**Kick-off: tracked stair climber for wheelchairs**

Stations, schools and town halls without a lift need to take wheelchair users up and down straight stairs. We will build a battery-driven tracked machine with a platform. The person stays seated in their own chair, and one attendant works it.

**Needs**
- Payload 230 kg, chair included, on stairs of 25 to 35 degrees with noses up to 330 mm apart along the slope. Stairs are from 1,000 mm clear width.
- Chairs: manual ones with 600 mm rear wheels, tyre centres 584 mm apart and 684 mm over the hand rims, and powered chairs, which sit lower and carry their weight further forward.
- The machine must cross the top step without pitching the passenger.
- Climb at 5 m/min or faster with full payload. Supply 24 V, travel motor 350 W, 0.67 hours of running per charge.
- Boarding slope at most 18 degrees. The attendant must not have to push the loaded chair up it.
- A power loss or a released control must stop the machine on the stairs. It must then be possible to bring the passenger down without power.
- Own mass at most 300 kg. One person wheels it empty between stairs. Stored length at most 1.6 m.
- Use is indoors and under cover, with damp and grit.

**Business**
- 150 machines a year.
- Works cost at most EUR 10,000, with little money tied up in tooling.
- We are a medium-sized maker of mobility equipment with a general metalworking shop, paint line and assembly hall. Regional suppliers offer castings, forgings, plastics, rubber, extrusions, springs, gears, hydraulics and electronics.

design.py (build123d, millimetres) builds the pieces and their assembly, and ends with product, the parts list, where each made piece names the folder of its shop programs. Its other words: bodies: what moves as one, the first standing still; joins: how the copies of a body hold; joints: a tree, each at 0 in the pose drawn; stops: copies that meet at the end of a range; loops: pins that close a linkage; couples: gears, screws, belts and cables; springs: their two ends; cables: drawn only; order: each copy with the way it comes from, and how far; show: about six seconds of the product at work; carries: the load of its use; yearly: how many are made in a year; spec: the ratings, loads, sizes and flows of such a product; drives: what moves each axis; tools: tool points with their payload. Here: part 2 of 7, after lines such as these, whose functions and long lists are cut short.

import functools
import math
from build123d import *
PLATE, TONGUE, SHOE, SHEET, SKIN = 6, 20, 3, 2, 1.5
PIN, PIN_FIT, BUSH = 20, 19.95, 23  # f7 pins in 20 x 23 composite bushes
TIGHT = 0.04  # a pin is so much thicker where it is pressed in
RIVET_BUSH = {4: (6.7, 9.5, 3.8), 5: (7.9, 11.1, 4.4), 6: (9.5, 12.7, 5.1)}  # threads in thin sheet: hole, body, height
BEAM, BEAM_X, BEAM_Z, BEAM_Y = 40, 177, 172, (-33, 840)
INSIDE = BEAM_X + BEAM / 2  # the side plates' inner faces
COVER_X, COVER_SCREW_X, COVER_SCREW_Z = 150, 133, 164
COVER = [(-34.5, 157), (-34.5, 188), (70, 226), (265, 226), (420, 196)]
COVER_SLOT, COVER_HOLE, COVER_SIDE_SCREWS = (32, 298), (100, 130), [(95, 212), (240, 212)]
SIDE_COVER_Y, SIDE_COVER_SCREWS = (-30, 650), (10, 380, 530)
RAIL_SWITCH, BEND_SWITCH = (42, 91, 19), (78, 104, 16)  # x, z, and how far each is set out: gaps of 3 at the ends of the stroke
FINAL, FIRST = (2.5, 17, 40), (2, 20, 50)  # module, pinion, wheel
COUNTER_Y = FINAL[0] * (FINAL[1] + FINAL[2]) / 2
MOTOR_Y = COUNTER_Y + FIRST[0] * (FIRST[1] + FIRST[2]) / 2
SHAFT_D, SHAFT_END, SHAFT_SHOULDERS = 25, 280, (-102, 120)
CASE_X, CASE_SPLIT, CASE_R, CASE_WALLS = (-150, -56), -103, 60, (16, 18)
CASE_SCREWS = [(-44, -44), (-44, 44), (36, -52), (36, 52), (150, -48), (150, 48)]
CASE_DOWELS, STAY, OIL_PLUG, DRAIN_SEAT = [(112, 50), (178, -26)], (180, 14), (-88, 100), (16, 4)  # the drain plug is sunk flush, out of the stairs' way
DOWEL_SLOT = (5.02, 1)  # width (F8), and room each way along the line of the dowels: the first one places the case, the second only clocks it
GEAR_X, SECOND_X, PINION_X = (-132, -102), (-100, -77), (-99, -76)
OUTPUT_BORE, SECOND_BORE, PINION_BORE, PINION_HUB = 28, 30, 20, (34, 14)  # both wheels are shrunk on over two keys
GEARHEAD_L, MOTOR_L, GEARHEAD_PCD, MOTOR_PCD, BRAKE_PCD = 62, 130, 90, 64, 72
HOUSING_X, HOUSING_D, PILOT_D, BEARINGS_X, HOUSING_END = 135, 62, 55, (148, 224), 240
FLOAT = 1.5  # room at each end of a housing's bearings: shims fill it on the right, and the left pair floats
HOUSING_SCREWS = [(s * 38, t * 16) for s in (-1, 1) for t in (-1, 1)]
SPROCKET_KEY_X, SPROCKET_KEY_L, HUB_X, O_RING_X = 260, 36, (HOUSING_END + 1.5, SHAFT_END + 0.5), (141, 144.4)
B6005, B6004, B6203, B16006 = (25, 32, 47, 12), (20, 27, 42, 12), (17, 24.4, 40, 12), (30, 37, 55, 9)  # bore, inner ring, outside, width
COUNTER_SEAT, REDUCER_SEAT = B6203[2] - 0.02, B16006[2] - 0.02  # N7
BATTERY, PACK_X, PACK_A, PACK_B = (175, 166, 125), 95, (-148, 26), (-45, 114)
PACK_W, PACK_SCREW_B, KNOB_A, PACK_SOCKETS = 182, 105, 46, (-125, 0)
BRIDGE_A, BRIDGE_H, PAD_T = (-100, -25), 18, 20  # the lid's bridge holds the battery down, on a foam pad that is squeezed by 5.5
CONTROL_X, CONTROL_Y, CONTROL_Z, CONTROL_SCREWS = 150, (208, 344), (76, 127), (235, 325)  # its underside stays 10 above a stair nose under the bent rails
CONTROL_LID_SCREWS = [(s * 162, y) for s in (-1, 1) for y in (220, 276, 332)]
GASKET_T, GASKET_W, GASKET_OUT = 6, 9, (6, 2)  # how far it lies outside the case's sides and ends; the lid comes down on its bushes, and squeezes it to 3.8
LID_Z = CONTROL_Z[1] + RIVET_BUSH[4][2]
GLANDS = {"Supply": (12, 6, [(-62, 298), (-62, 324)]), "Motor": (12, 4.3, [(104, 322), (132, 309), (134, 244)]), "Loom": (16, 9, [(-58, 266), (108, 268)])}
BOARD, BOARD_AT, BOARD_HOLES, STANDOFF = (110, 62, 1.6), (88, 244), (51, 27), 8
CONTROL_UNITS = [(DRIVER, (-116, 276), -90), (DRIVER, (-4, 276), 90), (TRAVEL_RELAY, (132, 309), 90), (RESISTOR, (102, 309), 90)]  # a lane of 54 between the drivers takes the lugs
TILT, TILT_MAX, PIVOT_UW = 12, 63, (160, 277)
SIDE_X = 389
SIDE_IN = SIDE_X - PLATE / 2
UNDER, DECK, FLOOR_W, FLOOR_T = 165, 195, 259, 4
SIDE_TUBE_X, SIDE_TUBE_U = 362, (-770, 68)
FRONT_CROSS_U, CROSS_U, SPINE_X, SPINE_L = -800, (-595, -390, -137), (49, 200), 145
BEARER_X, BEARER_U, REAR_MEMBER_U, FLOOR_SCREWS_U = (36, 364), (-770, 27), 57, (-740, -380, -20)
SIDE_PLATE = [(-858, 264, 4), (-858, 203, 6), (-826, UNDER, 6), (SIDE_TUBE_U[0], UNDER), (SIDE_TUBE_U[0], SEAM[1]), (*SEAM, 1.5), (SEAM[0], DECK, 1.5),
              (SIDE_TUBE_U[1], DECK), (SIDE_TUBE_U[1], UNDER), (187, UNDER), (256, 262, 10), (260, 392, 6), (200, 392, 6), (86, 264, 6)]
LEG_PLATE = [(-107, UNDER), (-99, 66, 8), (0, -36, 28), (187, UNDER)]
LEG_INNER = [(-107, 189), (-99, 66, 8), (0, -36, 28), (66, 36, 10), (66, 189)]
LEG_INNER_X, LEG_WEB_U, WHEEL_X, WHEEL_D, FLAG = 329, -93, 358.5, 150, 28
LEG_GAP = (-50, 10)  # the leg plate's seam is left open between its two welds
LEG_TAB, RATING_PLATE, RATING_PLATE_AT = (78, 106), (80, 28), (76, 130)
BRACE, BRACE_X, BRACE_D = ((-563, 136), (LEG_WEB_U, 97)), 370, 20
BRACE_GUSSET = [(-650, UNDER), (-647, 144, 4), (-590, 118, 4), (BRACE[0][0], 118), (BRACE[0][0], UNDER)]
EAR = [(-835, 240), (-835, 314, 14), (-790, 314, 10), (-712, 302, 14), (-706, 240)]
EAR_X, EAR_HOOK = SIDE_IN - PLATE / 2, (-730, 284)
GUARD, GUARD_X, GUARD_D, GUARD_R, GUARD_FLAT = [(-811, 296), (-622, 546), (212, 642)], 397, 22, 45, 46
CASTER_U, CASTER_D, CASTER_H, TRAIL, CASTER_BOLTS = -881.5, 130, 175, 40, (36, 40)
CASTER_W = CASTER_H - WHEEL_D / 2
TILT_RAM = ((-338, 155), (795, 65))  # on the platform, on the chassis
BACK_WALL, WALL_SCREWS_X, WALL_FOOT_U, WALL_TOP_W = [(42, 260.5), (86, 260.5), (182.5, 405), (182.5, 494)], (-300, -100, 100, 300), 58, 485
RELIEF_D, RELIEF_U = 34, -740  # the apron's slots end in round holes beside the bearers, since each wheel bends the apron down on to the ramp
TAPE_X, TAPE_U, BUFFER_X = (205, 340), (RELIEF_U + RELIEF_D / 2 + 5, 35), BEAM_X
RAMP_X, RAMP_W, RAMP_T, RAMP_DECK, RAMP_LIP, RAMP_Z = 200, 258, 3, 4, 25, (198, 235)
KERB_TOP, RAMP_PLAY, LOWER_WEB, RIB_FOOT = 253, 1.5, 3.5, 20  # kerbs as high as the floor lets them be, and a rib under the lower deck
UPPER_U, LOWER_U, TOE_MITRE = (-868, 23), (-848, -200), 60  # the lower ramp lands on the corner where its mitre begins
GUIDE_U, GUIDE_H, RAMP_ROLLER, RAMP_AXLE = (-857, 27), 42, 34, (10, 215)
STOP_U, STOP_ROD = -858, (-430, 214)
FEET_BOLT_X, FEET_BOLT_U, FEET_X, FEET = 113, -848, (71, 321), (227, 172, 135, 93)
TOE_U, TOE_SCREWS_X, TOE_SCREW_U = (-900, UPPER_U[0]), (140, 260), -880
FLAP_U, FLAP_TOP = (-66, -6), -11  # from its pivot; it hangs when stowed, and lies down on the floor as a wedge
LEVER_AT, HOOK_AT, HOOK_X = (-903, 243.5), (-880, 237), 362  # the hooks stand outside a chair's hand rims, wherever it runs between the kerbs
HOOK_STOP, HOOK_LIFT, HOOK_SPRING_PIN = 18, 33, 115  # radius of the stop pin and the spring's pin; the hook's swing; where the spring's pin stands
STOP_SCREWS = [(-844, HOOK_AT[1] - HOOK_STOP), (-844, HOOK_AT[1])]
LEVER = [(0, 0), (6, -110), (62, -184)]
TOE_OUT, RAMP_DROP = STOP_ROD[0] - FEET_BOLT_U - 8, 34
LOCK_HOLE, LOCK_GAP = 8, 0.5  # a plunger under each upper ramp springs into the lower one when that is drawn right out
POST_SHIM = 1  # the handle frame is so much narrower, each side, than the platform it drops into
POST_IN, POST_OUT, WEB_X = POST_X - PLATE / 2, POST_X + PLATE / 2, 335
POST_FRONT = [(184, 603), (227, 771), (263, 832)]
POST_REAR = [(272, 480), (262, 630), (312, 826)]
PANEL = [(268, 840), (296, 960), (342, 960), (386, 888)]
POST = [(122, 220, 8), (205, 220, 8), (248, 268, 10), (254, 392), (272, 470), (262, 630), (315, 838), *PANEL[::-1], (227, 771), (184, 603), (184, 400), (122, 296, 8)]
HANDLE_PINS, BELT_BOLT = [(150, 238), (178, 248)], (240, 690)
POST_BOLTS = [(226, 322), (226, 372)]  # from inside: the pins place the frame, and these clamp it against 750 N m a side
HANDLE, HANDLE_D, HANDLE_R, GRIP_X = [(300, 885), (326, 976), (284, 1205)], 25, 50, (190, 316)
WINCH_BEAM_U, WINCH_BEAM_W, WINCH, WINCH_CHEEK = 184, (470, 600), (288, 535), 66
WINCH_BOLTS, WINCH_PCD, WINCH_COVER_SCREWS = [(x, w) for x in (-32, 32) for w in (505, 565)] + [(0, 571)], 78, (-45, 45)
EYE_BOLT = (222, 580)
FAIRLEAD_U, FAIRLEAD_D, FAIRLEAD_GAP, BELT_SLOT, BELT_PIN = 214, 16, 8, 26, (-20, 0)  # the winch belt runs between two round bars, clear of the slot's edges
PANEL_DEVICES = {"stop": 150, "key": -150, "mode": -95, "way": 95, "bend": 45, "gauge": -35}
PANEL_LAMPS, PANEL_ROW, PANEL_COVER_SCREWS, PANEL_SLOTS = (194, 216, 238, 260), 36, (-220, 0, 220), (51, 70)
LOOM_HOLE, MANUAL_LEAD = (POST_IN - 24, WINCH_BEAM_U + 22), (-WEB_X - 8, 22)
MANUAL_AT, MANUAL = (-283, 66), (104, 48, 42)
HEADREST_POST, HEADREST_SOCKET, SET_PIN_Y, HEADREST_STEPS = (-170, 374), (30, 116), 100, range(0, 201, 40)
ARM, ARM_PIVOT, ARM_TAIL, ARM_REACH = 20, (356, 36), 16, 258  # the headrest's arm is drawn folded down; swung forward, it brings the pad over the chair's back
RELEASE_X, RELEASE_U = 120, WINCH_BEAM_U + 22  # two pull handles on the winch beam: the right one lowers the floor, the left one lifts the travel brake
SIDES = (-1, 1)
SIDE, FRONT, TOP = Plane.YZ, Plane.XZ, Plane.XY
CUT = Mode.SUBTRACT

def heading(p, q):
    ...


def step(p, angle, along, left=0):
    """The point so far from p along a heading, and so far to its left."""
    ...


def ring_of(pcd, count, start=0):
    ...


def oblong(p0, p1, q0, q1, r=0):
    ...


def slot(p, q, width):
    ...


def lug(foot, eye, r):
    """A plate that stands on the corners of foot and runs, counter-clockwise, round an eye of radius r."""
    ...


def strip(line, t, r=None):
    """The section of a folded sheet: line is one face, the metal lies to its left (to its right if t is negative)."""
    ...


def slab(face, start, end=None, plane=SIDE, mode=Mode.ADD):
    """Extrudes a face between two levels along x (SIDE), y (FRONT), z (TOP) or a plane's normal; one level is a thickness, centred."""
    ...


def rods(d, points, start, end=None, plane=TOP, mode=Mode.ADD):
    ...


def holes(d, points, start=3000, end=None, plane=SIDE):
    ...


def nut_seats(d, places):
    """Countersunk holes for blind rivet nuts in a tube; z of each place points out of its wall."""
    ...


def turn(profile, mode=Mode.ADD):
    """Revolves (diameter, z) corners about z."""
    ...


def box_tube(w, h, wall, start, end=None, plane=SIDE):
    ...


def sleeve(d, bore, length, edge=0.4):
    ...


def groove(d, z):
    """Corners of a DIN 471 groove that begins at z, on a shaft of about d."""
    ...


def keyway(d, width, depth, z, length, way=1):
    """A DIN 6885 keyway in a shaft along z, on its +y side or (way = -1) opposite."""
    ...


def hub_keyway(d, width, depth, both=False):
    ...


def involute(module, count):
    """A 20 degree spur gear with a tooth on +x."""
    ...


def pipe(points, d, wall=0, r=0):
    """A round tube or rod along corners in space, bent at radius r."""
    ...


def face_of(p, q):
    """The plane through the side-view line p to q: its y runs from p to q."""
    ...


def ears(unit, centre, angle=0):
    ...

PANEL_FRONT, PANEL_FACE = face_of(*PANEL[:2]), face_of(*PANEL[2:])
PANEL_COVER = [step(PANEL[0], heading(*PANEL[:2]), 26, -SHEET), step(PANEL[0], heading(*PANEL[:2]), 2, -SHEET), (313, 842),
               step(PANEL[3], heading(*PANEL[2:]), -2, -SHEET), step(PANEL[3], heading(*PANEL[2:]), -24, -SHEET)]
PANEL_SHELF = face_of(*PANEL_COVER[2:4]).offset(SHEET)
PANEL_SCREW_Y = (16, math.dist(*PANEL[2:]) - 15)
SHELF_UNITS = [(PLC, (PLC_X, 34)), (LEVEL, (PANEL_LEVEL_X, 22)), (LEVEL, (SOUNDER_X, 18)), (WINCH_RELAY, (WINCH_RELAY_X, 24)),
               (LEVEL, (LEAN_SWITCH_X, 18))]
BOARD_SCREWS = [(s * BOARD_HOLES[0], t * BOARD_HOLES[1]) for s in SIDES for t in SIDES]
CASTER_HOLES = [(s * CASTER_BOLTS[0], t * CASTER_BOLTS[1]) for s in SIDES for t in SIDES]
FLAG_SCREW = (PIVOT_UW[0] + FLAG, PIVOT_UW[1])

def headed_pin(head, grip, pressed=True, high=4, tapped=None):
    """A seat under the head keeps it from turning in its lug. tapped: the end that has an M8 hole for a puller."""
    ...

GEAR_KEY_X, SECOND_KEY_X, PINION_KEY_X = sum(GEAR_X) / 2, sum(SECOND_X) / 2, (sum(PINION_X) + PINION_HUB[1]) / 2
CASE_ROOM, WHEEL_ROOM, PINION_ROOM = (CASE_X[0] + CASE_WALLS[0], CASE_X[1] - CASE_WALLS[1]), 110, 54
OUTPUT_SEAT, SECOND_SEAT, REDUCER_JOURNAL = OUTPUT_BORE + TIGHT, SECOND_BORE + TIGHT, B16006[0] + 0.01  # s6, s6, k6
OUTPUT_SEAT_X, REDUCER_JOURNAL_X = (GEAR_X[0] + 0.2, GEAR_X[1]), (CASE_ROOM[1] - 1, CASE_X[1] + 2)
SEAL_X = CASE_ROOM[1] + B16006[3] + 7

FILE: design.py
def make_drive_shaft():
    (left, right), seat, (near, far) = SHAFT_SHOULDERS, OUTPUT_SEAT_X[0], REDUCER_JOURNAL_X
    with BuildPart() as shaft:
        turn([(0, 26 - SHAFT_END), (10, 26 - SHAFT_END), (10, -SHAFT_END), (SHAFT_D - 2, -SHAFT_END), (SHAFT_D, 1 - SHAFT_END), (SHAFT_D, seat),
              (OUTPUT_BORE - 1, seat), (OUTPUT_SEAT, seat + 1), (OUTPUT_SEAT, left), (32, left), (32, near), (REDUCER_JOURNAL, near), (REDUCER_JOURNAL, far),
              (29.4, far + 2), (29.4, right - 3), (28, right),
              (SHAFT_D, right), (SHAFT_D, SHAFT_END - 1), (SHAFT_D - 2, SHAFT_END), (10, SHAFT_END), (10, SHAFT_END - 26), (0, SHAFT_END - 26)])
        for s in SIDES:
            keyway(SHAFT_D, 8, 4, s * SPROCKET_KEY_X, SPROCKET_KEY_L)
            keyway(OUTPUT_BORE, 8, 4, GEAR_KEY_X, 25, s)
    return shaft.part


def make_shaft_housing():
    seat, clip, floor = B6005[2], BEARINGS_X[0] - FLOAT, BEARINGS_X[1] + B6005[3] + FLOAT
    spigot, (near, far) = HOUSING_D - 0.05, O_RING_X
    o_ring = [(spigot, near), (HOUSING_D - 4, near), (HOUSING_D - 4, far), (spigot, far)]  # 57 x 2.5, squeezed by 20 % in the reducer case
    with BuildPart() as housing:
        turn([(seat + 1, HOUSING_X), (spigot - 1, HOUSING_X), (spigot, HOUSING_X + 0.5), *o_ring, (spigot, INSIDE - 12), (98, INSIDE - 12), (98, INSIDE), (PILOT_D, INSIDE),
              (PILOT_D, HOUSING_END - 0.5), (PILOT_D - 1, HOUSING_END), (38, HOUSING_END), (38, floor), (seat, floor), (seat, clip), (49.5, clip), (49.5, clip - 1.85),
              (seat, clip - 1.85), (seat, HOUSING_X + 0.5)])
        holes(8, [(z, y) for y, z in HOUSING_SCREWS], plane=TOP)
    return housing.part


BEARING_GAP = BEARINGS_X[1] - BEARINGS_X[0] - B6005[3]


def make_housing_spacer():
    with BuildPart() as spacer:
        sleeve(B6005[2] - 0.2, 40, BEARING_GAP)
    return spacer.part


def make_shaft_sleeve():
    with BuildPart() as spacer:
        sleeve(31, SHAFT_D + 0.2, BEARING_GAP)
    return spacer.part


def make_shaft_collar():
    with BuildPart() as collar:
        sleeve(31, SHAFT_D + 0.2, HUB_X[0] - BEARINGS_X[1] - B6005[3])
    return collar.part


def make_gear_sleeve():
    with BuildPart() as spacer:
        sleeve(31, SHAFT_D + 0.2, BEARINGS_X[0] + GEAR_X[0])
    return spacer.part


def make_end_washer():
    with BuildPart() as washer:
        sleeve(36, 10.5, 5)
    return washer.part


def case_outline():
    with BuildSketch() as face:
        add(slot((0, 0), (MOTOR_Y, 0), 2 * CASE_R))
        with Locations(*CASE_SCREWS[:2]):
            Circle(9)
        fillet(face.vertices().filter_by(lambda v: v.X < -20), 9)
    return face.sketch


def case_room():
    with BuildSketch() as face:
        with Locations((0, 0), (COUNTER_Y, 0)):
            Circle(WHEEL_ROOM / 2)
        with Locations((MOTOR_Y, 0)):
            Circle(PINION_ROOM / 2)
        fillet(face.vertices().filter_by(lambda v: abs(v.Y) > 1), 4)
    return face.sketch


def dowel_slot():
    width, room = DOWEL_SLOT
    return slot(*[step(CASE_DOWELS[1], heading(*CASE_DOWELS), s * room) for s in SIDES], width)


def lead_in(d, mouth, size=0.5):
    """The chamfer at the mouth of a seat; z of the place points out of it."""
    with Locations(mouth):
        Cone(d / 2 - size, d / 2 + size, 2 * size, align=(Align.CENTER, Align.CENTER, Align.MAX), mode=CUT)


def make_reducer_case():
    """Drawn in x, y, z about the drive shaft. It holds fluid grease: the joint face and the gearhead's flange take liquid gasket, and a sealed bearing closes the right side."""
    with BuildPart() as case:
        slab(case_outline(), CASE_X[0], CASE_SPLIT)
        slab(case_room(), CASE_ROOM[0], CASE_SPLIT, mode=CUT)
        holes(HOUSING_D, [(0, 0)])
        holes(COUNTER_SEAT, [(COUNTER_Y, 0)], CASE_ROOM[0] - B6203[3], CASE_SPLIT)
        holes(28, [(COUNTER_Y, 0)], CASE_ROOM[0] - B6203[3] - 1, CASE_SPLIT)
        holes(5.5, CASE_SCREWS)
        holes(5, CASE_DOWELS[:1], CASE_SPLIT - 10, CASE_SPLIT)
        slab(dowel_slot(), CASE_SPLIT - 10, CASE_SPLIT, mode=CUT)
        holes(10, [STAY], CASE_X[0], CASE_X[0] + 22)
        lead_in(HOUSING_D, across(CASE_X[0], 0, 0, -1), 1)
        lead_in(COUNTER_SEAT, across(CASE_ROOM[0], COUNTER_Y, 0))
    return case.part


def make_reducer_cover():
    """A bearing in it and the right housing's spigot in the case hold the reducer true to the drive shaft, one each side of the mesh."""
    with BuildPart() as cover:
        slab(case_outline(), CASE_SPLIT, CASE_X[1])
        slab(case_room(), CASE_SPLIT, CASE_ROOM[1], mode=CUT)
        holes(34, [(0, 0)])
        holes(REDUCER_SEAT, [(0, 0)], CASE_SPLIT, CASE_ROOM[1] + B16006[3])  # bearing 16006
        holes(47, [(0, 0)], CASE_SPLIT, SEAL_X)  # shaft seal 30 x 47 x 7
        holes(COUNTER_SEAT, [(COUNTER_Y, 0)], CASE_SPLIT, CASE_ROOM[1] + B6203[3])
        holes(28, [(COUNTER_Y, 0)], CASE_SPLIT, CASE_ROOM[1] + B6203[3] + 1)
        holes(50, [(MOTOR_Y, 0)])
        holes(5, CASE_SCREWS, CASE_SPLIT, CASE_SPLIT + 16)
        holes(5, CASE_DOWELS, CASE_SPLIT, CASE_SPLIT + 10)
        holes(5, [(MOTOR_Y + y, z) for y, z in ring_of(GEARHEAD_PCD, 4, 45)], CASE_X[1] - 11, CASE_X[1])
        for s in SIDES:
            holes(10, [OIL_PLUG], s * 40, s * CASE_R, TOP)  # filler and drain
        holes(DRAIN_SEAT[0], [OIL_PLUG], -CASE_R, DRAIN_SEAT[1] - CASE_R, TOP)
        lead_in(REDUCER_SEAT, across(CASE_ROOM[1], 0, 0, -1))
        lead_in(47, across(CASE_ROOM[1] + B16006[3], 0, 0, -1))
        lead_in(COUNTER_SEAT, across(CASE_ROOM[1], COUNTER_Y, 0, -1))
    return cover.part


def spur_gear(module, count, width, bore, key, depth, hub=None):
    """A wheel has two keyways; the pinion has one, and a hub (diameter, length) that lengthens it."""
    slab(involute(module, count), 0, width, TOP)
    length = width + hub[1] if hub else width
    if hub:
        rods(hub[0], [(0, 0)], width, length)
    turn([(0, 0), (bore + 1, 0), (bore, 0.5), (bore, length - 0.5), (bore + 1, length), (0, length)], CUT)
    hub_keyway(bore, key, depth, not hub)


def make_output_gear():
    with BuildPart() as gear:
        spur_gear(FINAL[0], FINAL[2], GEAR_X[1] - GEAR_X[0], OUTPUT_BORE, 8, 3.3)
    return gear.part


def make_second_gear():
    with BuildPart() as gear:
        spur_gear(FIRST[0], FIRST[2], SECOND_X[1] - SECOND_X[0], SECOND_BORE, 8, 3.3)
    return gear.part


def make_input_pinion():
    with BuildPart() as gear:
        spur_gear(FIRST[0], FIRST[1], PINION_X[1] - PINION_X[0], PINION_BORE, 6, 2.8, PINION_HUB)
    return gear.part


COUNTER_TEETH_X, JOURNAL = (GEAR_X[0] - 1, GEAR_X[1] + 1), B6203[0] + 0.01  # k6


def make_counter_shaft():
    start, end, shoulder = CASE_ROOM[0] - B6203[3], CASE_ROOM[1] + B6203[3], SECOND_X[1] - 0.2
    with BuildPart() as shaft:
        turn([(0, start), (JOURNAL - 1, start), (JOURNAL, start + 0.5), (JOURNAL, CASE_ROOM[0]), (23, CASE_ROOM[0]), (23, COUNTER_TEETH_X[0]), (35, COUNTER_TEETH_X[0]),
              (35, SECOND_X[0]), (SECOND_SEAT, SECOND_X[0]), (SECOND_SEAT, shoulder - 0.5), (SECOND_BORE - 1, shoulder), (JOURNAL, shoulder), (JOURNAL, end - 0.5),
              (JOURNAL - 1, end), (0, end)])
        slab(involute(*FINAL[:2]), *COUNTER_TEETH_X, TOP)
        for s in SIDES:
            keyway(SECOND_BORE, 8, 4, SECOND_KEY_X, 20, s)
    return shaft.part


def make_gear_washer():
    with BuildPart() as washer:
        turn([(17.2, 0), (38, 0), (38, 2), (23.5, 2), (23.5, CASE_ROOM[1] - SECOND_X[1]), (17.2, CASE_ROOM[1] - SECOND_X[1])])
    return washer.part


def make_reducer_stay():
    with BuildPart() as stay:
        sleeve(32, 10.5, INSIDE + CASE_X[0])
    return stay.part


# ======================================================================== covers, control case, battery cases
def make_front_cover():
    top, bend = COVER[2][1], 2 * SKIN
    with BuildPart() as cover:
        slab(strip(COVER, -SKIN), 2 * (COVER_X - bend))
        slab(strip([(-COVER_X, top - 22), (-COVER_X, top), (COVER_X, top), (COVER_X, top - 22)], -SKIN), COVER[2][0] + 3, COVER[3][0] - 3, FRONT)
        slope = face_of(*COVER[3:])
        slab(oblong(-COVER_SLOT[0], COVER_SLOT[0], COVER_SLOT[1] - COVER[3][0], 200, 8), 10, None, slope, CUT)  # for the cylinders' eyes
        holes(12, [COVER_HOLE], 10, None, slope)
        holes(5.5, [(s * COVER_SCREW_X, COVER_SCREW_Z) for s in SIDES], -40, -30, FRONT)
        holes(5.5, COVER_SIDE_SCREWS)
    return cover.part


def side_cover(s):
    """A foot on the beam, a wall that follows the front cover, and a sloping skirt behind it."""
    wall, top, split = COVER_X - SKIN, BEAM_Z + BEAM / 2, COVER[4][0] - 50
    slab(oblong(*sorted((s * (wall + SHEET), s * INSIDE)), *SIDE_COVER_Y), top, top + SHEET, TOP)
    slab(strip([(s * INSIDE, top), (s * (wall - SHEET), top), (s * (wall - SHEET), top + 40)], -s * SHEET), 28, split - 30, FRONT)
    slab([(20, top + 11), (28, top + 11), (COVER[2][0] + 4, top + 29), (COVER[3][0] - 4, top + 29), (split - 30, top + 14), (split, top + 14), (split, 260), (20, 260)],
        600, mode=CUT)
    slab(strip([(s * INSIDE, top), (s * wall, top), (s * (wall - 20), top - 30)], -s * SHEET), split + 60, SIDE_COVER_Y[1], FRONT)
    holes(5.5, [(s * BEAM_X, y) for y in SIDE_COVER_SCREWS], plane=TOP)
    holes(RIVET_BUSH[5][0], COVER_SIDE_SCREWS)


def make_right_side_cover():
    with BuildPart() as cover:
        side_cover(-1)
    return cover.part


def make_left_side_cover():
    with BuildPart() as cover:
        side_cover(1)
    return cover.part


def make_control_case():
    """A channel with flanges; its two ends are welded on with tight seams all round."""
    (front, rear), (floor, top) = CONTROL_Y, CONTROL_Z
    with BuildPart() as case:
        slab(strip(both_halves([(6 - INSIDE, top - SHEET), (-CONTROL_X, top - SHEET), (-CONTROL_X, floor)]), SHEET), front + SHEET, rear - SHEET, FRONT)
        holes(6.6, [(s * BEAM_X, y) for s in SIDES for y in CONTROL_SCREWS], plane=TOP)
        holes(RIVET_BUSH[4][0], CONTROL_LID_SCREWS + [p for unit in CONTROL_UNITS for p in ears(*unit)], plane=TOP)
        holes(4.2, [(BOARD_AT[0] + x, BOARD_AT[1] + y) for x, y in BOARD_SCREWS], plane=TOP)  # self-clinching standoffs M3
    return case.part


def case_end():
    """Its ears carry the rim on to the channel's flanges."""
    (floor, top), ear = CONTROL_Z, CONTROL_X + 16
    slab(both_halves([(-ear, top), (-ear, top - 6), (-CONTROL_X, top - 6), (-CONTROL_X, floor)]), SHEET, None, FRONT)


def make_front_case_end():
    with BuildPart() as end:
        case_end()
    return end.part


def make_rear_case_end():
    with BuildPart() as end:
        case_end()
        holes(12.3, [RAIL_SWITCH[:2], BEND_SWITCH[:2]], plane=FRONT)  # the switches' nuts are set with sealant
    return end.part


GASKET_X, GASKET_Y = CONTROL_X + GASKET_OUT[0], (CONTROL_Y[0] - GASKET_OUT[1], CONTROL_Y[1] + GASKET_OUT[1])


def make_control_gasket():
    front, rear = GASKET_Y
    with BuildPart() as gasket:
        slab(oblong(-GASKET_X, GASKET_X, front, rear, 3), LID_Z - GASKET_T, LID_Z, TOP)
        slab(oblong(GASKET_W - GASKET_X, GASKET_X - GASKET_W, front + GASKET_W, rear - GASKET_W, 3), 1000, None, TOP, CUT)
    return gasket.part


def make_control_lid():
    front, rear = GASKET_Y[0] - SHEET, GASKET_Y[1] + SHEET
    with BuildPart() as lid:
        slab(strip([(front, LID_Z - 12), (front, LID_Z), (rear, LID_Z), (rear, LID_Z - 12)], SHEET), 2 * (BEAM_X - 8))
        holes(4.5, CONTROL_LID_SCREWS, plane=TOP)
        for d, _, places in GLANDS.values():
            holes(d + 0.2, places, plane=TOP)
    return lid.part


def make_driver_board():
    with BuildPart() as board:
        slab(oblong(-BOARD[0] / 2, BOARD[0] / 2, -BOARD[1] / 2, BOARD[1] / 2), 0, BOARD[2], TOP)
        holes(3.2, BOARD_SCREWS, plane=TOP)
    return board.part


PACK_SCREWS = [(s * 60, PACK_SCREW_B) for s in SIDES]


def make_battery_tub():
    (front, rear), (floor, top), half, bend = PACK_A, PACK_B, PACK_W / 2, 2 * SKIN
    with BuildPart() as tub:
        slab(strip([(-half, top), (-half, floor), (half, floor), (half, top)], SKIN), front + bend, rear - bend, FRONT)
        slab(strip([(front, top - SKIN), (front, floor), (rear, floor), (rear, top - SKIN)], SKIN), PACK_W - 2 * bend)
        holes(3.3, PACK_SCREWS, plane=FRONT)
    return tub.part


def make_battery_lid():
    (front, rear), top = PACK_A, PACK_B[1]
    with BuildPart() as lid:
        slab(strip([(front, top - 17), (front, top), (rear, top), (rear, top - 17)], SKIN), PACK_W)
        holes(4.5, PACK_SCREWS, plane=FRONT)
        holes(22.3, [(0, a) for a in PACK_SOCKETS], plane=TOP)
    return lid.part


def make_battery_handle():
    a = PACK_A[1]
    with BuildPart() as handle:
        slab(strip([(-75, a), (-52, a), (-45, a + 26), (45, a + 26), (52, a), (75, a)], SHOE), 20, 42, TOP)
    return handle.part


def make_battery_tab():
    """Two to a pack: the rear one takes the knob, the front one hooks into the tray, and its taper finds the slot from 11 aside."""
    root, tip = PACK_A[1], KNOB_A + 11
    with BuildPart() as tab:
        slab(strip([(root, PACK_B[0] + 28), (root, PACK_B[0]), (tip, PACK_B[0])], SHEET), 40)
        for s in SIDES:
            slab([(s * 20, root + 10), (s * 20, tip), (s * 10, tip)], 200, None, TOP, CUT)
        holes(7, [(0, KNOB_A)], plane=TOP)
    return tab.part


def make_battery_bridge():
    top, low = PACK_B[1], PACK_B[1] - BRIDGE_H + SKIN
    with BuildPart() as bridge:
        slab(strip([(-62, top), (-45, top), (-45, low), (45, low), (45, top), (62, top)], -SKIN), *BRIDGE_A, FRONT)
    return bridge.part


def make_battery_pad():
    with BuildPart() as pad:
        slab(oblong(-42, 42, *BRIDGE_A, 3), PACK_B[1] - BRIDGE_H - PAD_T, PACK_B[1] - BRIDGE_H, TOP)
    return pad.part


# ======================================================================== platform frame
def make_side_plate():
    with BuildPart() as plate:
        slab(SIDE_PLATE, PLATE)
        holes(PIN, [PIVOT_UW, *HANDLE_PINS])
        holes(6, [FLAG_SCREW])
        holes(10, POST_BOLTS)
        holes(5.5, STOP_SCREWS)
    return plate.part


CROSS_HALF, FRAME_WALL = SIDE_TUBE_X - 30, 2.5


def make_side_tube():
    with BuildPart() as tube:
        box_tube(60, 30, FRAME_WALL, *SIDE_TUBE_U, FRONT)
    return tube.part


def make_front_cross_tube():
    with BuildPart() as tube:
        box_tube(60, 30, FRAME_WALL, 2 * SIDE_IN)
    return tube.part


def make_cross_tube():
    with BuildPart() as tube:
        box_tube(60, 30, FRAME_WALL, 2 * CROSS_HALF)
        nut_seats(6, [upward(s * BUFFER_X, 0, -15, -1) for s in SIDES])
    return tube.part


def make_spine():
    with BuildPart() as tube:
        box_tube(30, 30, FRAME_WALL, SPINE_L, None, FRONT)
    return tube.part


def make_floor_bearer():
    with BuildPart() as tube:
        box_tube(30, 60, FRAME_WALL, *BEARER_U, FRONT)
        nut_seats(5, [Pos(0, u, 30) for u in FLOOR_SCREWS_U])
    return tube.part


def make_rear_member():
    with BuildPart() as tube:
        box_tube(60, 60, 3, 2 * SIDE_IN)
        nut_seats(5, [Pos(x, WALL_FOOT_U - REAR_MEMBER_U, 30) for x in WALL_SCREWS_X])
    return tube.part


def make_ramp_guide():
    with BuildPart() as guide:
        slab(strip([(18, -GUIDE_H / 2), (0, -GUIDE_H / 2), (0, GUIDE_H / 2), (18, GUIDE_H / 2)], -SHOE), *GUIDE_U, FRONT)
    return guide.part


def make_leg_plate():
    with BuildPart() as plate:
        slab(LEG_PLATE, PLATE)
        slab(oblong(LEG_WEB_U - 0.2, LEG_WEB_U + PLATE + 0.2, LEG_TAB[0] - 0.2, LEG_TAB[1] + 0.2), 20, mode=CUT)
        slab(oblong(*LEG_GAP, UNDER - 2.5, UNDER + 5), 20, mode=CUT)
        holes(PIN, [(0, 0)])
    return plate.part


def make_leg_inner_plate():
    with BuildPart() as plate:
        slab(LEG_INNER, PLATE)
        holes(PIN, [(0, 0)])
        holes(6, [(0, FLAG)])
    return plate.part


def make_leg_web():
    """Its tab stands in a slot of the leg plate."""
    half = (SIDE_IN - CROSS_HALF) / 2
    with BuildPart() as web:
        slab(oblong(-half, half, 70, UNDER), PLATE, None, FRONT)
        slab(oblong(half, half + PLATE, *LEG_TAB), PLATE, None, FRONT)
    return web.part


def make_rating_plate():
    length, height = RATING_PLATE
    with BuildPart() as plate:
        slab(oblong(-length / 2, length / 2, -height / 2, height / 2, 1.5), 0, 0.8)
        holes(3.2, [(s * (length / 2 - 4), 0) for s in SIDES])
    return plate.part


def make_brace_plate():
    half = (SIDE_IN - CROSS_HALF) / 2
    with BuildPart() as plate:
        slab(oblong(-half, half, 118, UNDER), BRACE[0][0] - PLATE, BRACE[0][0], FRONT)
    return plate.part


def make_brace_gusset():
    with BuildPart() as gusset:
        slab(BRACE_GUSSET, PLATE)
    return gusset.part


BRACE_L, BRACE_SLOPE = math.dist(*BRACE), heading(*BRACE)


def make_brace():
    """Along y, with both ends mitred to the upright plates."""
    with BuildPart() as brace:
        rods(BRACE_D, [(0, 0)], -10, BRACE_L + 10, FRONT)
        holes(BRACE_D - 4, [(0, 0)], plane=FRONT)
        slab([step((y, 0), 90 - BRACE_SLOPE, h) for y, h in ((0, -20), (BRACE_L, -20), (BRACE_L, 20), (0, 20))], 40, mode=Mode.INTERSECT)
    return brace.part


def make_ear():
    with BuildPart() as ear:
        slab(EAR, PLATE)
        holes(9, [GUARD[0]])
        holes(16, [EAR_HOOK])
    return ear.part


def make_caster_seat():
    with BuildPart() as seat:
        slab(oblong(-58, 58, -52, 58, 6), 0, PLATE, TOP)
        holes(9, CASTER_HOLES, plane=TOP)
    return seat.part


def make_caster_gusset():
    foot = CASTER_W + PLATE
    with BuildPart() as gusset:
        slab([(CASTER_U - 48, foot), (CASTER_U + 54, foot), (-700, UNDER - 6), (-700, UNDER), (-828, UNDER), (CASTER_U - 44, foot + 18, 6)], PLATE)
    return gusset.part


PIVOT_LUG_X, PIVOT_LUG_T = INSIDE - 12.5, 10


def make_pivot_lug():
    u = REAR_MEMBER_U + 30
    with BuildPart() as plate:
        slab(lug([(u, DECK + 56), (u, DECK + 4)], PIVOT_UW, 25), PIVOT_LUG_T)
        holes(PIN, [PIVOT_UW])
    return plate.part


def make_tilt_ram_lug():
    u = CROSS_U[1] + 30
    with BuildPart() as plate:
        slab(lug([(u, DECK - 5), (u, UNDER), (u - 54, UNDER), (u - 54, UNDER - 8)], TILT_RAM[0], 19), PLATE)
        holes(PIN, [TILT_RAM[0]])
    return plate.part


FLOOR_HALF = POST_IN - 1
FLOOR_SCREWS = [(s * x, u) for s in SIDES for x in BEARER_X for u in FLOOR_SCREWS_U]
WALL_FOOT_SCREWS = [(x, WALL_FOOT_U) for x in WALL_SCREWS_X]
KERB_W = 2 * RAMP_T + LOWER_WEB + 2 * RAMP_PLAY
APRON_HALF = RAMP_W / 2 - KERB_W - RAMP_PLAY  # between a ramp's kerbs
APRON_SLOTS = [[RAMP_X + s * x for x in (APRON_HALF, RAMP_W / 2 + RAMP_PLAY)] for s in SIDES]


def make_floor():
    with BuildPart() as floor:
        slab(strip([(-852, 242), (-776, FLOOR_W), (REAR_MEMBER_U + 26, FLOOR_W)], -FLOOR_T, 6), 2 * FLOOR_HALF)  # the apron leads down to the ramps
        for s in SIDES:
            for near, far in APRON_SLOTS:
                slab(oblong(*sorted((s * near, s * far)), -900, RELIEF_U), 200, 300, TOP, CUT)
            slab(oblong(s * FLOOR_HALF - 4, s * FLOOR_HALF + 4, -900, -768), 200, 300, TOP, CUT)  # beside the ramp stops' nuts
        holes(RELIEF_D, [(s * RAMP_X + t * (APRON_HALF + RELIEF_D / 2), RELIEF_U) for s in SIDES for t in SIDES], plane=TOP)
        holes(5.5, FLOOR_SCREWS + WALL_FOOT_SCREWS, plane=TOP)
    return floor.part


def make_back_wall():
    with BuildPart() as wall:
        slab(strip(BACK_WALL, -SKIN), 2 * FLOOR_HALF)
        holes(5.5, WALL_FOOT_SCREWS, plane=TOP)
        holes(5.5, [(x, WALL_TOP_W) for x in WALL_SCREWS_X], plane=FRONT)
    return wall.part


def make_grip_tape():
    half = (TAPE_X[1] - TAPE_X[0]) / 2
    with BuildPart() as tape:
        slab(oblong(-half, half, *TAPE_U, 8), 0, 1, TOP)
    return tape.part


FLAG_T = 4


def flag_pin(length, ring=()):
    turn([(0, -FLAG_T), (15.9, -FLAG_T), (15.9, 0), (PIN_FIT, 0), *ring, (PIN_FIT, length - 1), (PIN_FIT - 2, length), (0, length)])


def make_axle_pin():
    with BuildPart() as pin:
        flag_pin(SIDE_X - LEG_INNER_X + PLATE)
    return pin.part


PIVOT_GRIP = SIDE_X + PLATE / 2 - PIVOT_LUG_X + PIVOT_LUG_T / 2 + 1


def make_pivot_pin():
    """Its flag keeps it from turning, and a circlip behind the lug keeps it in."""
    with BuildPart() as pin:
        flag_pin(PIVOT_GRIP + 5, groove(PIN_FIT, PIVOT_GRIP))
    return pin.part


def make_pin_flag():
    with BuildPart() as flag:
        slab(slot((0, 0), (0, FLAG), 28), -FLAG_T, 0, TOP)
        holes(16.1, [(0, 0)], plane=TOP)
        holes(6.6, [(0, FLAG)], plane=TOP)
    return flag.part


GUARD_WALL, GUARD_END = 3, 15
GUARD_W = math.pi * (GUARD_D - GUARD_WALL) / 2 + GUARD_WALL
GUARD_LINE = [step(GUARD[0], heading(GUARD[1], GUARD[0]), GUARD_END), GUARD[1], step(GUARD[2], heading(*GUARD[1:]), GUARD_END)]


def pressed_section(flat, inset):
    """The guard's section in four edges: pressed flat, or round; inset 0 is its outside, GUARD_WALL its inside."""
    with BuildSketch() as section:
        with BuildLine():
            if flat:
                x, y, bulge = max(GUARD_WALL - inset, 0.1), (GUARD_W - 2 * GUARD_WALL) / 2, 0
                tip = y + x
            else:
                bulge = tip = GUARD_D / 2 - inset
                x, y = step((0, 0), 70, tip)
            for s in SIDES:
                ThreePointArc((s * x, -s * y), (s * bulge, 0), (s * x, s * y)) if bulge else Line((s * x, -s * y), (s * x, s * y))
                ThreePointArc((s * x, s * y), (0, s * tip), (-s * x, s * y))
        make_face()
    return section.sketch

def make_guard():
    """A bent tube whose ends are pressed flat for the bolts."""
    ends, taper = [(GUARD_LINE[k], heading(GUARD_LINE[k], GUARD[1])) for k in (0, 2)], 1.2 * GUARD_D
    with BuildPart() as guard:
        pipe([(0, *step(*ends[0], GUARD_FLAT + taper)), (0, *GUARD[1]), (0, *step(*ends[1], GUARD_FLAT + taper))], GUARD_D, GUARD_WALL, GUARD_R)
        for end, angle in ends:
            across = Plane((0, *end), x_dir=(1, 0, 0), z_dir=(0, *step((0, 0), angle, 1)))
            slab(pressed_section(True, 0), 0, GUARD_FLAT, across)
            for inset, mode in ((0, Mode.ADD), (GUARD_WALL, CUT)):
                loft([across.offset(GUARD_FLAT) * pressed_section(True, inset), across.offset(GUARD_FLAT + taper) * pressed_section(False, inset)], ruled=True, mode=mode)
        holes(9, [GUARD[0], GUARD[2]])
        holes(5, [step(GUARD[0], heading(*GUARD[:2]), 23)])
        holes(4, [(0, 80)], -GUARD_D, 0, face_of(*GUARD[:2]))  # drain
    return guard.part


def make_guard_spacer():
    with BuildPart() as spacer:
        sleeve(20, 8.5, GUARD_X - GUARD_WALL - SIDE_IN)
    return spacer.part


def make_rear_guard_spacer():
    with BuildPart() as spacer:
        sleeve(20, 8.5, GUARD_X - GUARD_WALL - POST_OUT)
    return spacer.part


# ======================================================================== ramps
RAMP_EDGE, LOWER_HALF = RAMP_X + RAMP_W / 2, RAMP_W / 2 - RAMP_T - RAMP_PLAY
LOWER_Z, LOWER_KERB = (RAMP_Z[0] + RAMP_T, RAMP_Z[1] - RAMP_DECK - RAMP_PLAY), KERB_TOP - RAMP_T - 2
KERB_FRONT = TOE_U[1] + 2  # the lower ramp's kerbs begin behind the toe plate


def both_halves(half):
    return half + [(-x, w) for x, w in half[::-1]]


def upper_ramp_section():
    """Its kerbs are hollow, and the lower ramp's run in them."""
    edge, (low, deck), t = RAMP_W / 2, RAMP_Z, RAMP_T
    kerb = edge - KERB_W
    return both_halves([(kerb, deck), (kerb, KERB_TOP), (edge, KERB_TOP), (edge, low), (edge - RAMP_LIP, low), (edge - RAMP_LIP, low + t), (edge - t, low + t),
                        (edge - t, KERB_TOP - t), (kerb + t, KERB_TOP - t), (kerb + t, deck - RAMP_DECK)])


def lower_ramp_section():
    (low, deck), web, t = LOWER_Z, LOWER_HALF - LOWER_WEB, RAMP_T
    return both_halves([(web, deck), (web, LOWER_KERB), (LOWER_HALF, LOWER_KERB), (LOWER_HALF, low), (web, low), (web, deck - RAMP_DECK), (t / 2, deck - RAMP_DECK),
                        (t / 2, low + t), (RIB_FOOT / 2, low + t), (RIB_FOOT / 2, low)])


def make_upper_ramp():
    with BuildPart() as ramp:
        slab(upper_ramp_section(), *UPPER_U, FRONT)
        holes(12, [RAMP_AXLE])
        holes(6.6, [(s * FEET_BOLT_X, FEET_BOLT_U) for s in SIDES], RAMP_Z[0] - 1, RAMP_Z[0] + 5, TOP)
    return ramp.part


def make_lower_ramp():
    (front, rear), (low, deck) = LOWER_U, LOWER_Z
    tip = front - (deck - low) * math.tan(math.radians(TOE_MITRE))
    with BuildPart() as ramp:
        slab(lower_ramp_section(), tip, rear, FRONT)
        slab([(front, low), (rear, low), (rear, LOWER_KERB), (KERB_FRONT, LOWER_KERB), (KERB_FRONT, deck), (tip, deck)], RAMP_W, mode=Mode.INTERSECT)
        holes(10, [STOP_ROD])
        holes(5.5, [(x - RAMP_X, TOE_SCREW_U) for x in TOE_SCREWS_X], plane=TOP)
        holes(LOCK_HOLE, [(0, FEET_BOLT_U + TOE_OUT)], low, low + 7, TOP)
        with Locations((0, FEET_BOLT_U + TOE_OUT, low + 7)):
            Cone(LOCK_HOLE / 2, 0, 0.3 * LOCK_HOLE, align=(Align.CENTER, Align.CENTER, Align.MIN), mode=CUT)  # the drill's point
    return ramp.part


def make_ramp_feet():
    """One plate ties the upper ramps together and stands under their front ends when they are drawn out."""
    (top, bar, window, sole), u, (inner, outer) = FEET, UPPER_U[0] - SHOE, FEET_X
    with BuildPart() as feet:
        slab(oblong(-outer, outer, bar, RAMP_Z[0] - 2 * SHOE - 3), u, u + SHOE, FRONT)
        slab(oblong(4 - inner, inner - 4, bar, top, 3), u, u + SHOE, FRONT)
        for s in SIDES:
            near, far = sorted((s * inner, s * outer))
            slab(strip([(u, bar), (u, RAMP_Z[0]), (FEET_BOLT_U + 14, RAMP_Z[0])], -SHOE), near, far)
            slab([(near, bar), (near, sole, 10), (far, sole, 10), (far, bar)], u, u + SHOE, FRONT)
            slab(oblong(near + 20, far - 20, window, bar - 2, 3), u - 1, u + 4, FRONT, CUT)
        holes(6.6, [(s * RAMP_X + t * FEET_BOLT_X, FEET_BOLT_U) for s in SIDES for t in SIDES], plane=TOP)
        holes(12.5, [(s * RAMP_X, FEET_BOLT_U) for s in SIDES], plane=TOP)
    return feet.part


TOE_EYE, FLAP_HALF = 7.5, RAMP_EDGE - SHOE - 0.5
TOE_EDGE = (TOE_U[0], LOWER_Z[1])
FLAP_HANG = heading(LEVER_AT, TOE_EDGE) + 90 + math.degrees(math.asin(-FLAP_U[1] / math.dist(LEVER_AT, TOE_EDGE)))  # its rear edge leans on the toe plate


def make_toe_plate():
    """Ties the lower ramps together; its two ears carry the flap, the levers and the hooks' spools."""
    (front, rear), deck = TOE_U, LOWER_Z[1]
    with BuildPart() as toe:
        slab(strip([(-RAMP_EDGE, deck + 30), (-RAMP_EDGE, deck), (RAMP_EDGE, deck), (RAMP_EDGE, deck + 30)], SHOE), front - 20, rear, FRONT)
        slab(lug([(front, deck + 2 * SHOE + 0.3), (front, deck), (rear, deck), (rear, deck + 16)], LEVER_AT, TOE_EYE), 3 * RAMP_EDGE, mode=Mode.INTERSECT)
        holes(5.5, [(s * x, TOE_SCREW_U) for s in SIDES for x in TOE_SCREWS_X], plane=TOP)
        holes(6.6, [LEVER_AT])
    return toe.part


def make_toe_flap():
    """Drawn about its pivot, in line with the deck."""
    (front, rear), under = FLAP_U, FLAP_TOP - SHOE
    with BuildPart() as flap:
        slab(strip([(-FLAP_HALF, 20), (-FLAP_HALF, under), (FLAP_HALF, under), (FLAP_HALF, 20)], SHOE), front, 20, FRONT)
        slab(lug([(front, 0), (front, under), (rear, under), (rear, under + 2 * SHOE + 0.3)], (0, 0), TOE_EYE), 3 * RAMP_EDGE, mode=Mode.INTERSECT)
        holes(8.3, [(0, 0)])
    return flap.part


def make_ramp_roller():
    with BuildPart() as roller:
        sleeve(RAMP_ROLLER, 12.2, 15, 1.5)
    return roller.part


RAMP_AXLE_L = RAMP_W + 32


def pressed_rod(d, length):
    half = length / 2
    turn([(0, -half), (d - 1, -half), (d + TIGHT, 0.8 - half), (d + TIGHT, half - 0.8), (d - 1, half), (0, half)])


def make_ramp_axle():
    with BuildPart() as axle:
        pressed_rod(12, RAMP_AXLE_L)
    return axle.part


def make_stop_rod():
    with BuildPart() as rod:
        pressed_rod(10, 2 * LOWER_HALF)
    return rod.part


STOP_W, STOP_TONGUE = HOOK_AT[1] - HOOK_STOP / 2, (334, 20)  # the tongue's tip and half its height: a hand rim passes over it


def make_ramp_stop():
    """Its tongue closes the outer guide's mouth. Drawn about its middle height."""
    tip, half = STOP_TONGUE
    with BuildPart() as stop:
        slab(strip([(SIDE_IN, STOP_U + 22), (SIDE_IN, STOP_U - SHOE), (tip, STOP_U - SHOE)], -SHOE), 58, None, TOP)
        for s in SIDES:
            slab([(tip, s * half), (HOOK_X - 2 - SHOE, s * half), (HOOK_X + 7, s * 29), (tip, s * 29)], STOP_U - 5, STOP_U + 1, FRONT, CUT)
        holes(5.5, [(u, w - STOP_W) for u, w in STOP_SCREWS], SIDE_IN - 4, SIDE_IN + 1)
    return stop.part


def make_hook_plate():
    """Stands on the ramp stop, and carries the hook."""
    front, rear, half = HOOK_AT[0] - 10, STOP_U - SHOE, STOP_TONGUE[1]
    with BuildPart() as plate:
        slab([(front, -half, 5), (rear, -half), (rear, half), (front, half, 5)], SHOE)
        holes(6, [(HOOK_AT[0], s * HOOK_STOP / 2) for s in SIDES])  # reamed for the self-clinching stud M6 and pin 6
    return plate.part


HOOK_L, HOOK_SLOPE = math.dist(HOOK_AT, LEVER_AT), heading(HOOK_AT, LEVER_AT)
HOOK = [(9, 6, 6), (-3, 24, 6), (-60, 22, 2), (-61, 16.5, 2), (-32.5, -4, 1), (-16, -4), (-7, -25.5, 6), (17, -25.5, 8), (17, -10, 6)]
SPRING_PIN_AT = step((0, 0), HOOK_SPRING_PIN, HOOK_STOP)


def make_ramp_hook():
    """Drawn about its pivot. Its sloped nose rides over the spool as the ramps are pushed home; the stop pin runs in its curved slot."""
    with BuildPart() as hook:
        slab(HOOK, SHOE)
        with BuildSketch(SIDE):
            SlotArc(Edge.make_circle(HOOK_L + 0.7, start_angle=HOOK_SLOPE, end_angle=HOOK_SLOPE + 35), 14)
            SlotArc(Edge.make_circle(HOOK_STOP, start_angle=270.6, end_angle=269.4 + HOOK_LIFT), 6.4)
        extrude(amount=SHOE, both=True, mode=CUT)
        holes(8.3, [(0, 0)])
        holes(4, [SPRING_PIN_AT])
    return hook.part


COIL_D, COIL_WIRE, COIL_L, COIL_LEG, COIL_TURNS = 12, 1.5, 9.8, 20, 5


def spring_leg(angle, pin, way):
    """Root and tip of a leg that leaves the coil for the pin at that angle, and is drawn 0.2 into it."""
    aim = angle - way * math.degrees(math.asin((COIL_D / 2 + (pin + COIL_WIRE) / 2 - 0.2) / HOOK_STOP))
    return [(way * (COIL_L - COIL_WIRE) / 2, *step((0, 0), aim, out, way * COIL_D / 2)) for out in (0, COIL_LEG)]


SPRING_LEGS = [spring_leg(270, 6, -1), spring_leg(HOOK_SPRING_PIN, 4, 1)]


def make_hook_spring():
    """Wound left-handed, so that lifting the hook closes the coil."""
    (start, first_tip), (end, last_tip) = SPRING_LEGS
    turns, length = COIL_TURNS + (heading((0, 0), start[1:]) - heading((0, 0), end[1:])) % 360 / 360, COIL_L - COIL_WIRE
    coil = Plane((start[0], 0, 0), x_dir=(0, *start[1:]), z_dir=(1, 0, 0)) * Edge.make_helix(length / turns, length, COIL_D / 2, lefthand=True)
    with BuildPart() as spring:
        with BuildSketch(Plane(first_tip, z_dir=Vector(start) - Vector(first_tip))):
            Circle(COIL_WIRE / 2)
        sweep(path=Wire([Edge.make_line(first_tip, coil @ 0), coil, Edge.make_line(coil @ 1, last_tip)]))
    return spring.part


def make_pull_lever():
    with BuildPart() as lever:
        for p, q in zip(LEVER, LEVER[1:]):
            slab(slot(p, q, 17), FLAG_T)
        holes(9.5, [LEVER[0]])  # it dangles, and lies down when the ramps reach the floor
    return lever.part


SPOOL_X = RAMP_EDGE + 1.6
SPOOL_L = HOOK_X + 4 - SPOOL_X


def make_hook_spool():
    """Clamped on the toe plate: the lever dangles on its neck, and the hook falls over its collar."""
    with BuildPart() as spool:
        turn([(6.5, 0), (8.4, 0), (9, 0.3), (9, 4.6), (12, 4.6), (12, SPOOL_L - 0.4), (11.2, SPOOL_L), (6.5, SPOOL_L)])
    return spool.part


# ======================================================================== handle frame
def make_post_plate():
    with BuildPart() as plate:
        slab(POST, PLATE)
        holes(PIN + 1, [PIVOT_UW])
        holes(PIN, HANDLE_PINS[:1])
        slab(slot(*[step(HANDLE_PINS[1], heading(*HANDLE_PINS), s) for s in SIDES], PIN + 0.2), 20, mode=CUT)  # so the pins' pitch needn't match
        holes(12, POST_BOLTS)
        holes(9, [GUARD[2], BELT_BOLT])
    return plate.part


def make_post_shim():
    """Picked from 0.5, 1 and 1.5 to fill what the two weldments leave"""
    with BuildPart() as shim:
        slab([(130, 222, 6), (204, 222, 6), (245, 270, 6), (250, 388, 6), (204, 388, 6), (130, 296, 6)], POST_SHIM)
        holes(PIN + 1, [PIVOT_UW, *HANDLE_PINS])
        holes(7, [FLAG_SCREW])
        holes(12, POST_BOLTS)
    return shim.part


def make_post_front_web():
    with BuildPart() as web:
        slab(strip(POST_FRONT, -SHEET), POST_IN - WEB_X)
    return web.part


def make_post_rear_web():
    with BuildPart() as web:
        slab(strip(POST_REAR, SHEET), POST_IN - WEB_X)
    return web.part


def make_belt_anchor():
    with BuildPart() as plate:
        slab([(212, 728, 4), (284, 728, 4), (268, 678, 4), (200, 678, 4)], FLAG_T)
        holes(9, [BELT_BOLT])
    return plate.part


HANDLE_GRIP = 2 * PLATE + POST_SHIM + 0.8


def make_handle_pin():
    with BuildPart() as pin:
        headed_pin(22, HANDLE_GRIP, high=1)
    return pin.part


WINCH_COVER_U = WINCH_BEAM_U + 26


def make_winch_beam():
    u, (low, high) = WINCH_BEAM_U, WINCH_BEAM_W
    with BuildPart() as beam:
        slab(strip([(u + 40, low), (u, low), (u, high), (u + 40, high)], -SHOE), 2 * POST_IN)
        holes(11, WINCH_BOLTS, plane=FRONT)
        holes(9, [(s * EYE_BOLT[0], EYE_BOLT[1]) for s in SIDES], plane=FRONT)
        holes(RIVET_BUSH[5][0], [(x, WALL_TOP_W) for x in WALL_SCREWS_X], plane=FRONT)
        slab(slot((-22, WINCH[1]), (22, WINCH[1]), BELT_SLOT), 600, None, FRONT, CUT)  # the winch belt's way
        holes(RIVET_BUSH[5][0], [(x, WINCH_COVER_U) for x in WINCH_COVER_SCREWS], plane=TOP)
        holes(20, [(s * LOOM_HOLE[0], LOOM_HOLE[1]) for s in SIDES], plane=TOP)
        holes(12.3, [(s * RELEASE_X, RELEASE_U) for s in SIDES], plane=TOP)
    return beam.part


HANDLE_X = POST_IN - HANDLE_D / 2


def make_panel_box():
    notch = [step(PANEL[1], heading(*PANEL[:2]), -16, h) for h in (6, -6)] + [step(PANEL[2], heading(*PANEL[2:]), 16, h) for h in (-6, 6)] + [(350, 975), (285, 975)]
    with BuildPart() as box:
        slab(strip(PANEL, -SHEET), 2 * POST_IN)
        for s in SIDES:
            slab(notch, s * (POST_IN - HANDLE_D - 2), s * 400, mode=CUT)  # for the handle tubes
            slab(slot(*[(s * HANDLE_X, y) for y in PANEL_SLOTS], 8), 8, None, PANEL_FRONT, CUT)
        holes(22.3, [(x, PANEL_ROW) for x in PANEL_DEVICES.values()], 8, None, PANEL_FACE)
        holes(10.2, [(x, PANEL_ROW) for x in PANEL_LAMPS], 8, None, PANEL_FACE)
        for plane, y in zip((PANEL_FRONT, PANEL_FACE), PANEL_SCREW_Y):
            holes(4.5, [(x, y) for x in PANEL_COVER_SCREWS], 8, None, plane)
        holes(RIVET_BUSH[4][0], ears(MANUAL, MANUAL_AT, 90), 8, None, PANEL_FRONT)
        holes(10, [MANUAL_LEAD], 8, None, PANEL_FRONT)
    return box.part


def make_panel_cover():
    with BuildPart() as cover:
        slab(strip(PANEL_COVER, SHEET), 2 * WEB_X - 4)
        for plane, y in zip((PANEL_FRONT, PANEL_FACE), PANEL_SCREW_Y):
            holes(RIVET_BUSH[4][0], [(x, y) for x in PANEL_COVER_SCREWS], 10, None, plane)
        holes(RIVET_BUSH[4][0], [p for unit in SHELF_UNITS for p in ears(*unit)], 6, None, PANEL_SHELF)
        slab(slot(ears(MANUAL, MANUAL_AT, 90)[0], MANUAL_AT, 12), 10, None, PANEL_FRONT, CUT)  # round the manual box's bush
    return cover.part


def handle_line(s):
    return [*[(s * HANDLE_X, *p) for p in HANDLE], (s * (GRIP_X[0] + 4), *HANDLE[-1])]


def make_right_handle():
    with BuildPart() as handle:
        pipe(handle_line(-1), HANDLE_D, 2, HANDLE_R)
    return handle.part


def make_left_handle():
    with BuildPart() as handle:
        pipe(handle_line(1), HANDLE_D, 2, HANDLE_R)
    return handle.part


def make_headrest_socket():
    """This and the headrest's pieces are drawn on the panel box's front: y runs up it, z away from it."""
    with BuildPart() as socket:
        box_tube(30, 30, 2, *HEADREST_SOCKET, FRONT)
        holes(6.2, [(SET_PIN_Y, 0)])
    return socket.part


def make_headrest_post():
    with BuildPart() as post:
        box_tube(25, 25, 2, *HEADREST_POST, FRONT)
        holes(6.2, [(SET_PIN_Y - rise, 0) for rise in HEADREST_STEPS])
        holes(4, [(HEADREST_SOCKET[1] + 2, 0)])
    return post.part


HEADREST, ARM_END = (100, ARM_PIVOT[1] - 12, ARM_PIVOT[1] + 84), ARM_PIVOT[0] - ARM_REACH
ARM_STOPS = [(ARM_PIVOT[0] - 16, ARM_PIVOT[1] - ARM / 2 - 2), (ARM_PIVOT[0] + ARM / 2 + 2, ARM_PIVOT[1] + 14)]  # folded, and swung forward
ARM_WASHER = (25 - ARM) / 2


def make_headrest_cheek():
    with BuildPart() as cheek:
        slab(oblong(ARM_PIVOT[0] - 24, HEADREST_POST[1], -12.5, ARM_PIVOT[1] + 22, 4), SHEET)
        holes(6.6, [ARM_PIVOT])
        holes(4, ARM_STOPS)
    return cheek.part


def make_headrest_arm():
    with BuildPart() as arm:
        box_tube(ARM, ARM, 2, -ARM_REACH, ARM_TAIL, FRONT)
        holes(6.6, [(0, 0)])
    return arm.part


def make_headrest_plate():
    with BuildPart() as plate:
        slab(oblong(-HEADREST[0], HEADREST[0], *HEADREST[1:], 20), ARM_END - SHOE, ARM_END, FRONT)
    return plate.part


# ======================================================================== winch
WINCH_T, DRUM_HALF, DRUM_INNER, DRUM_HUB, WINCH_TARGET = 12, 56, 22, 33, 35
DRUM_CORE, DRUM_FLANGE, DRUM_FLAT, WEBBING = 50, 100, 14, (3000, 40, 1.2)  # the belt's length, width and thickness
COIL_R = round(math.sqrt(DRUM_CORE**2 / 4 + WEBBING[0] * WEBBING[2] / math.pi))  # wound right in, it lies 8 under the flanges' rims
FAIRLEADS = [(FAIRLEAD_U, WINCH[1] + s * (FAIRLEAD_D + FAIRLEAD_GAP) / 2) for s in SIDES]
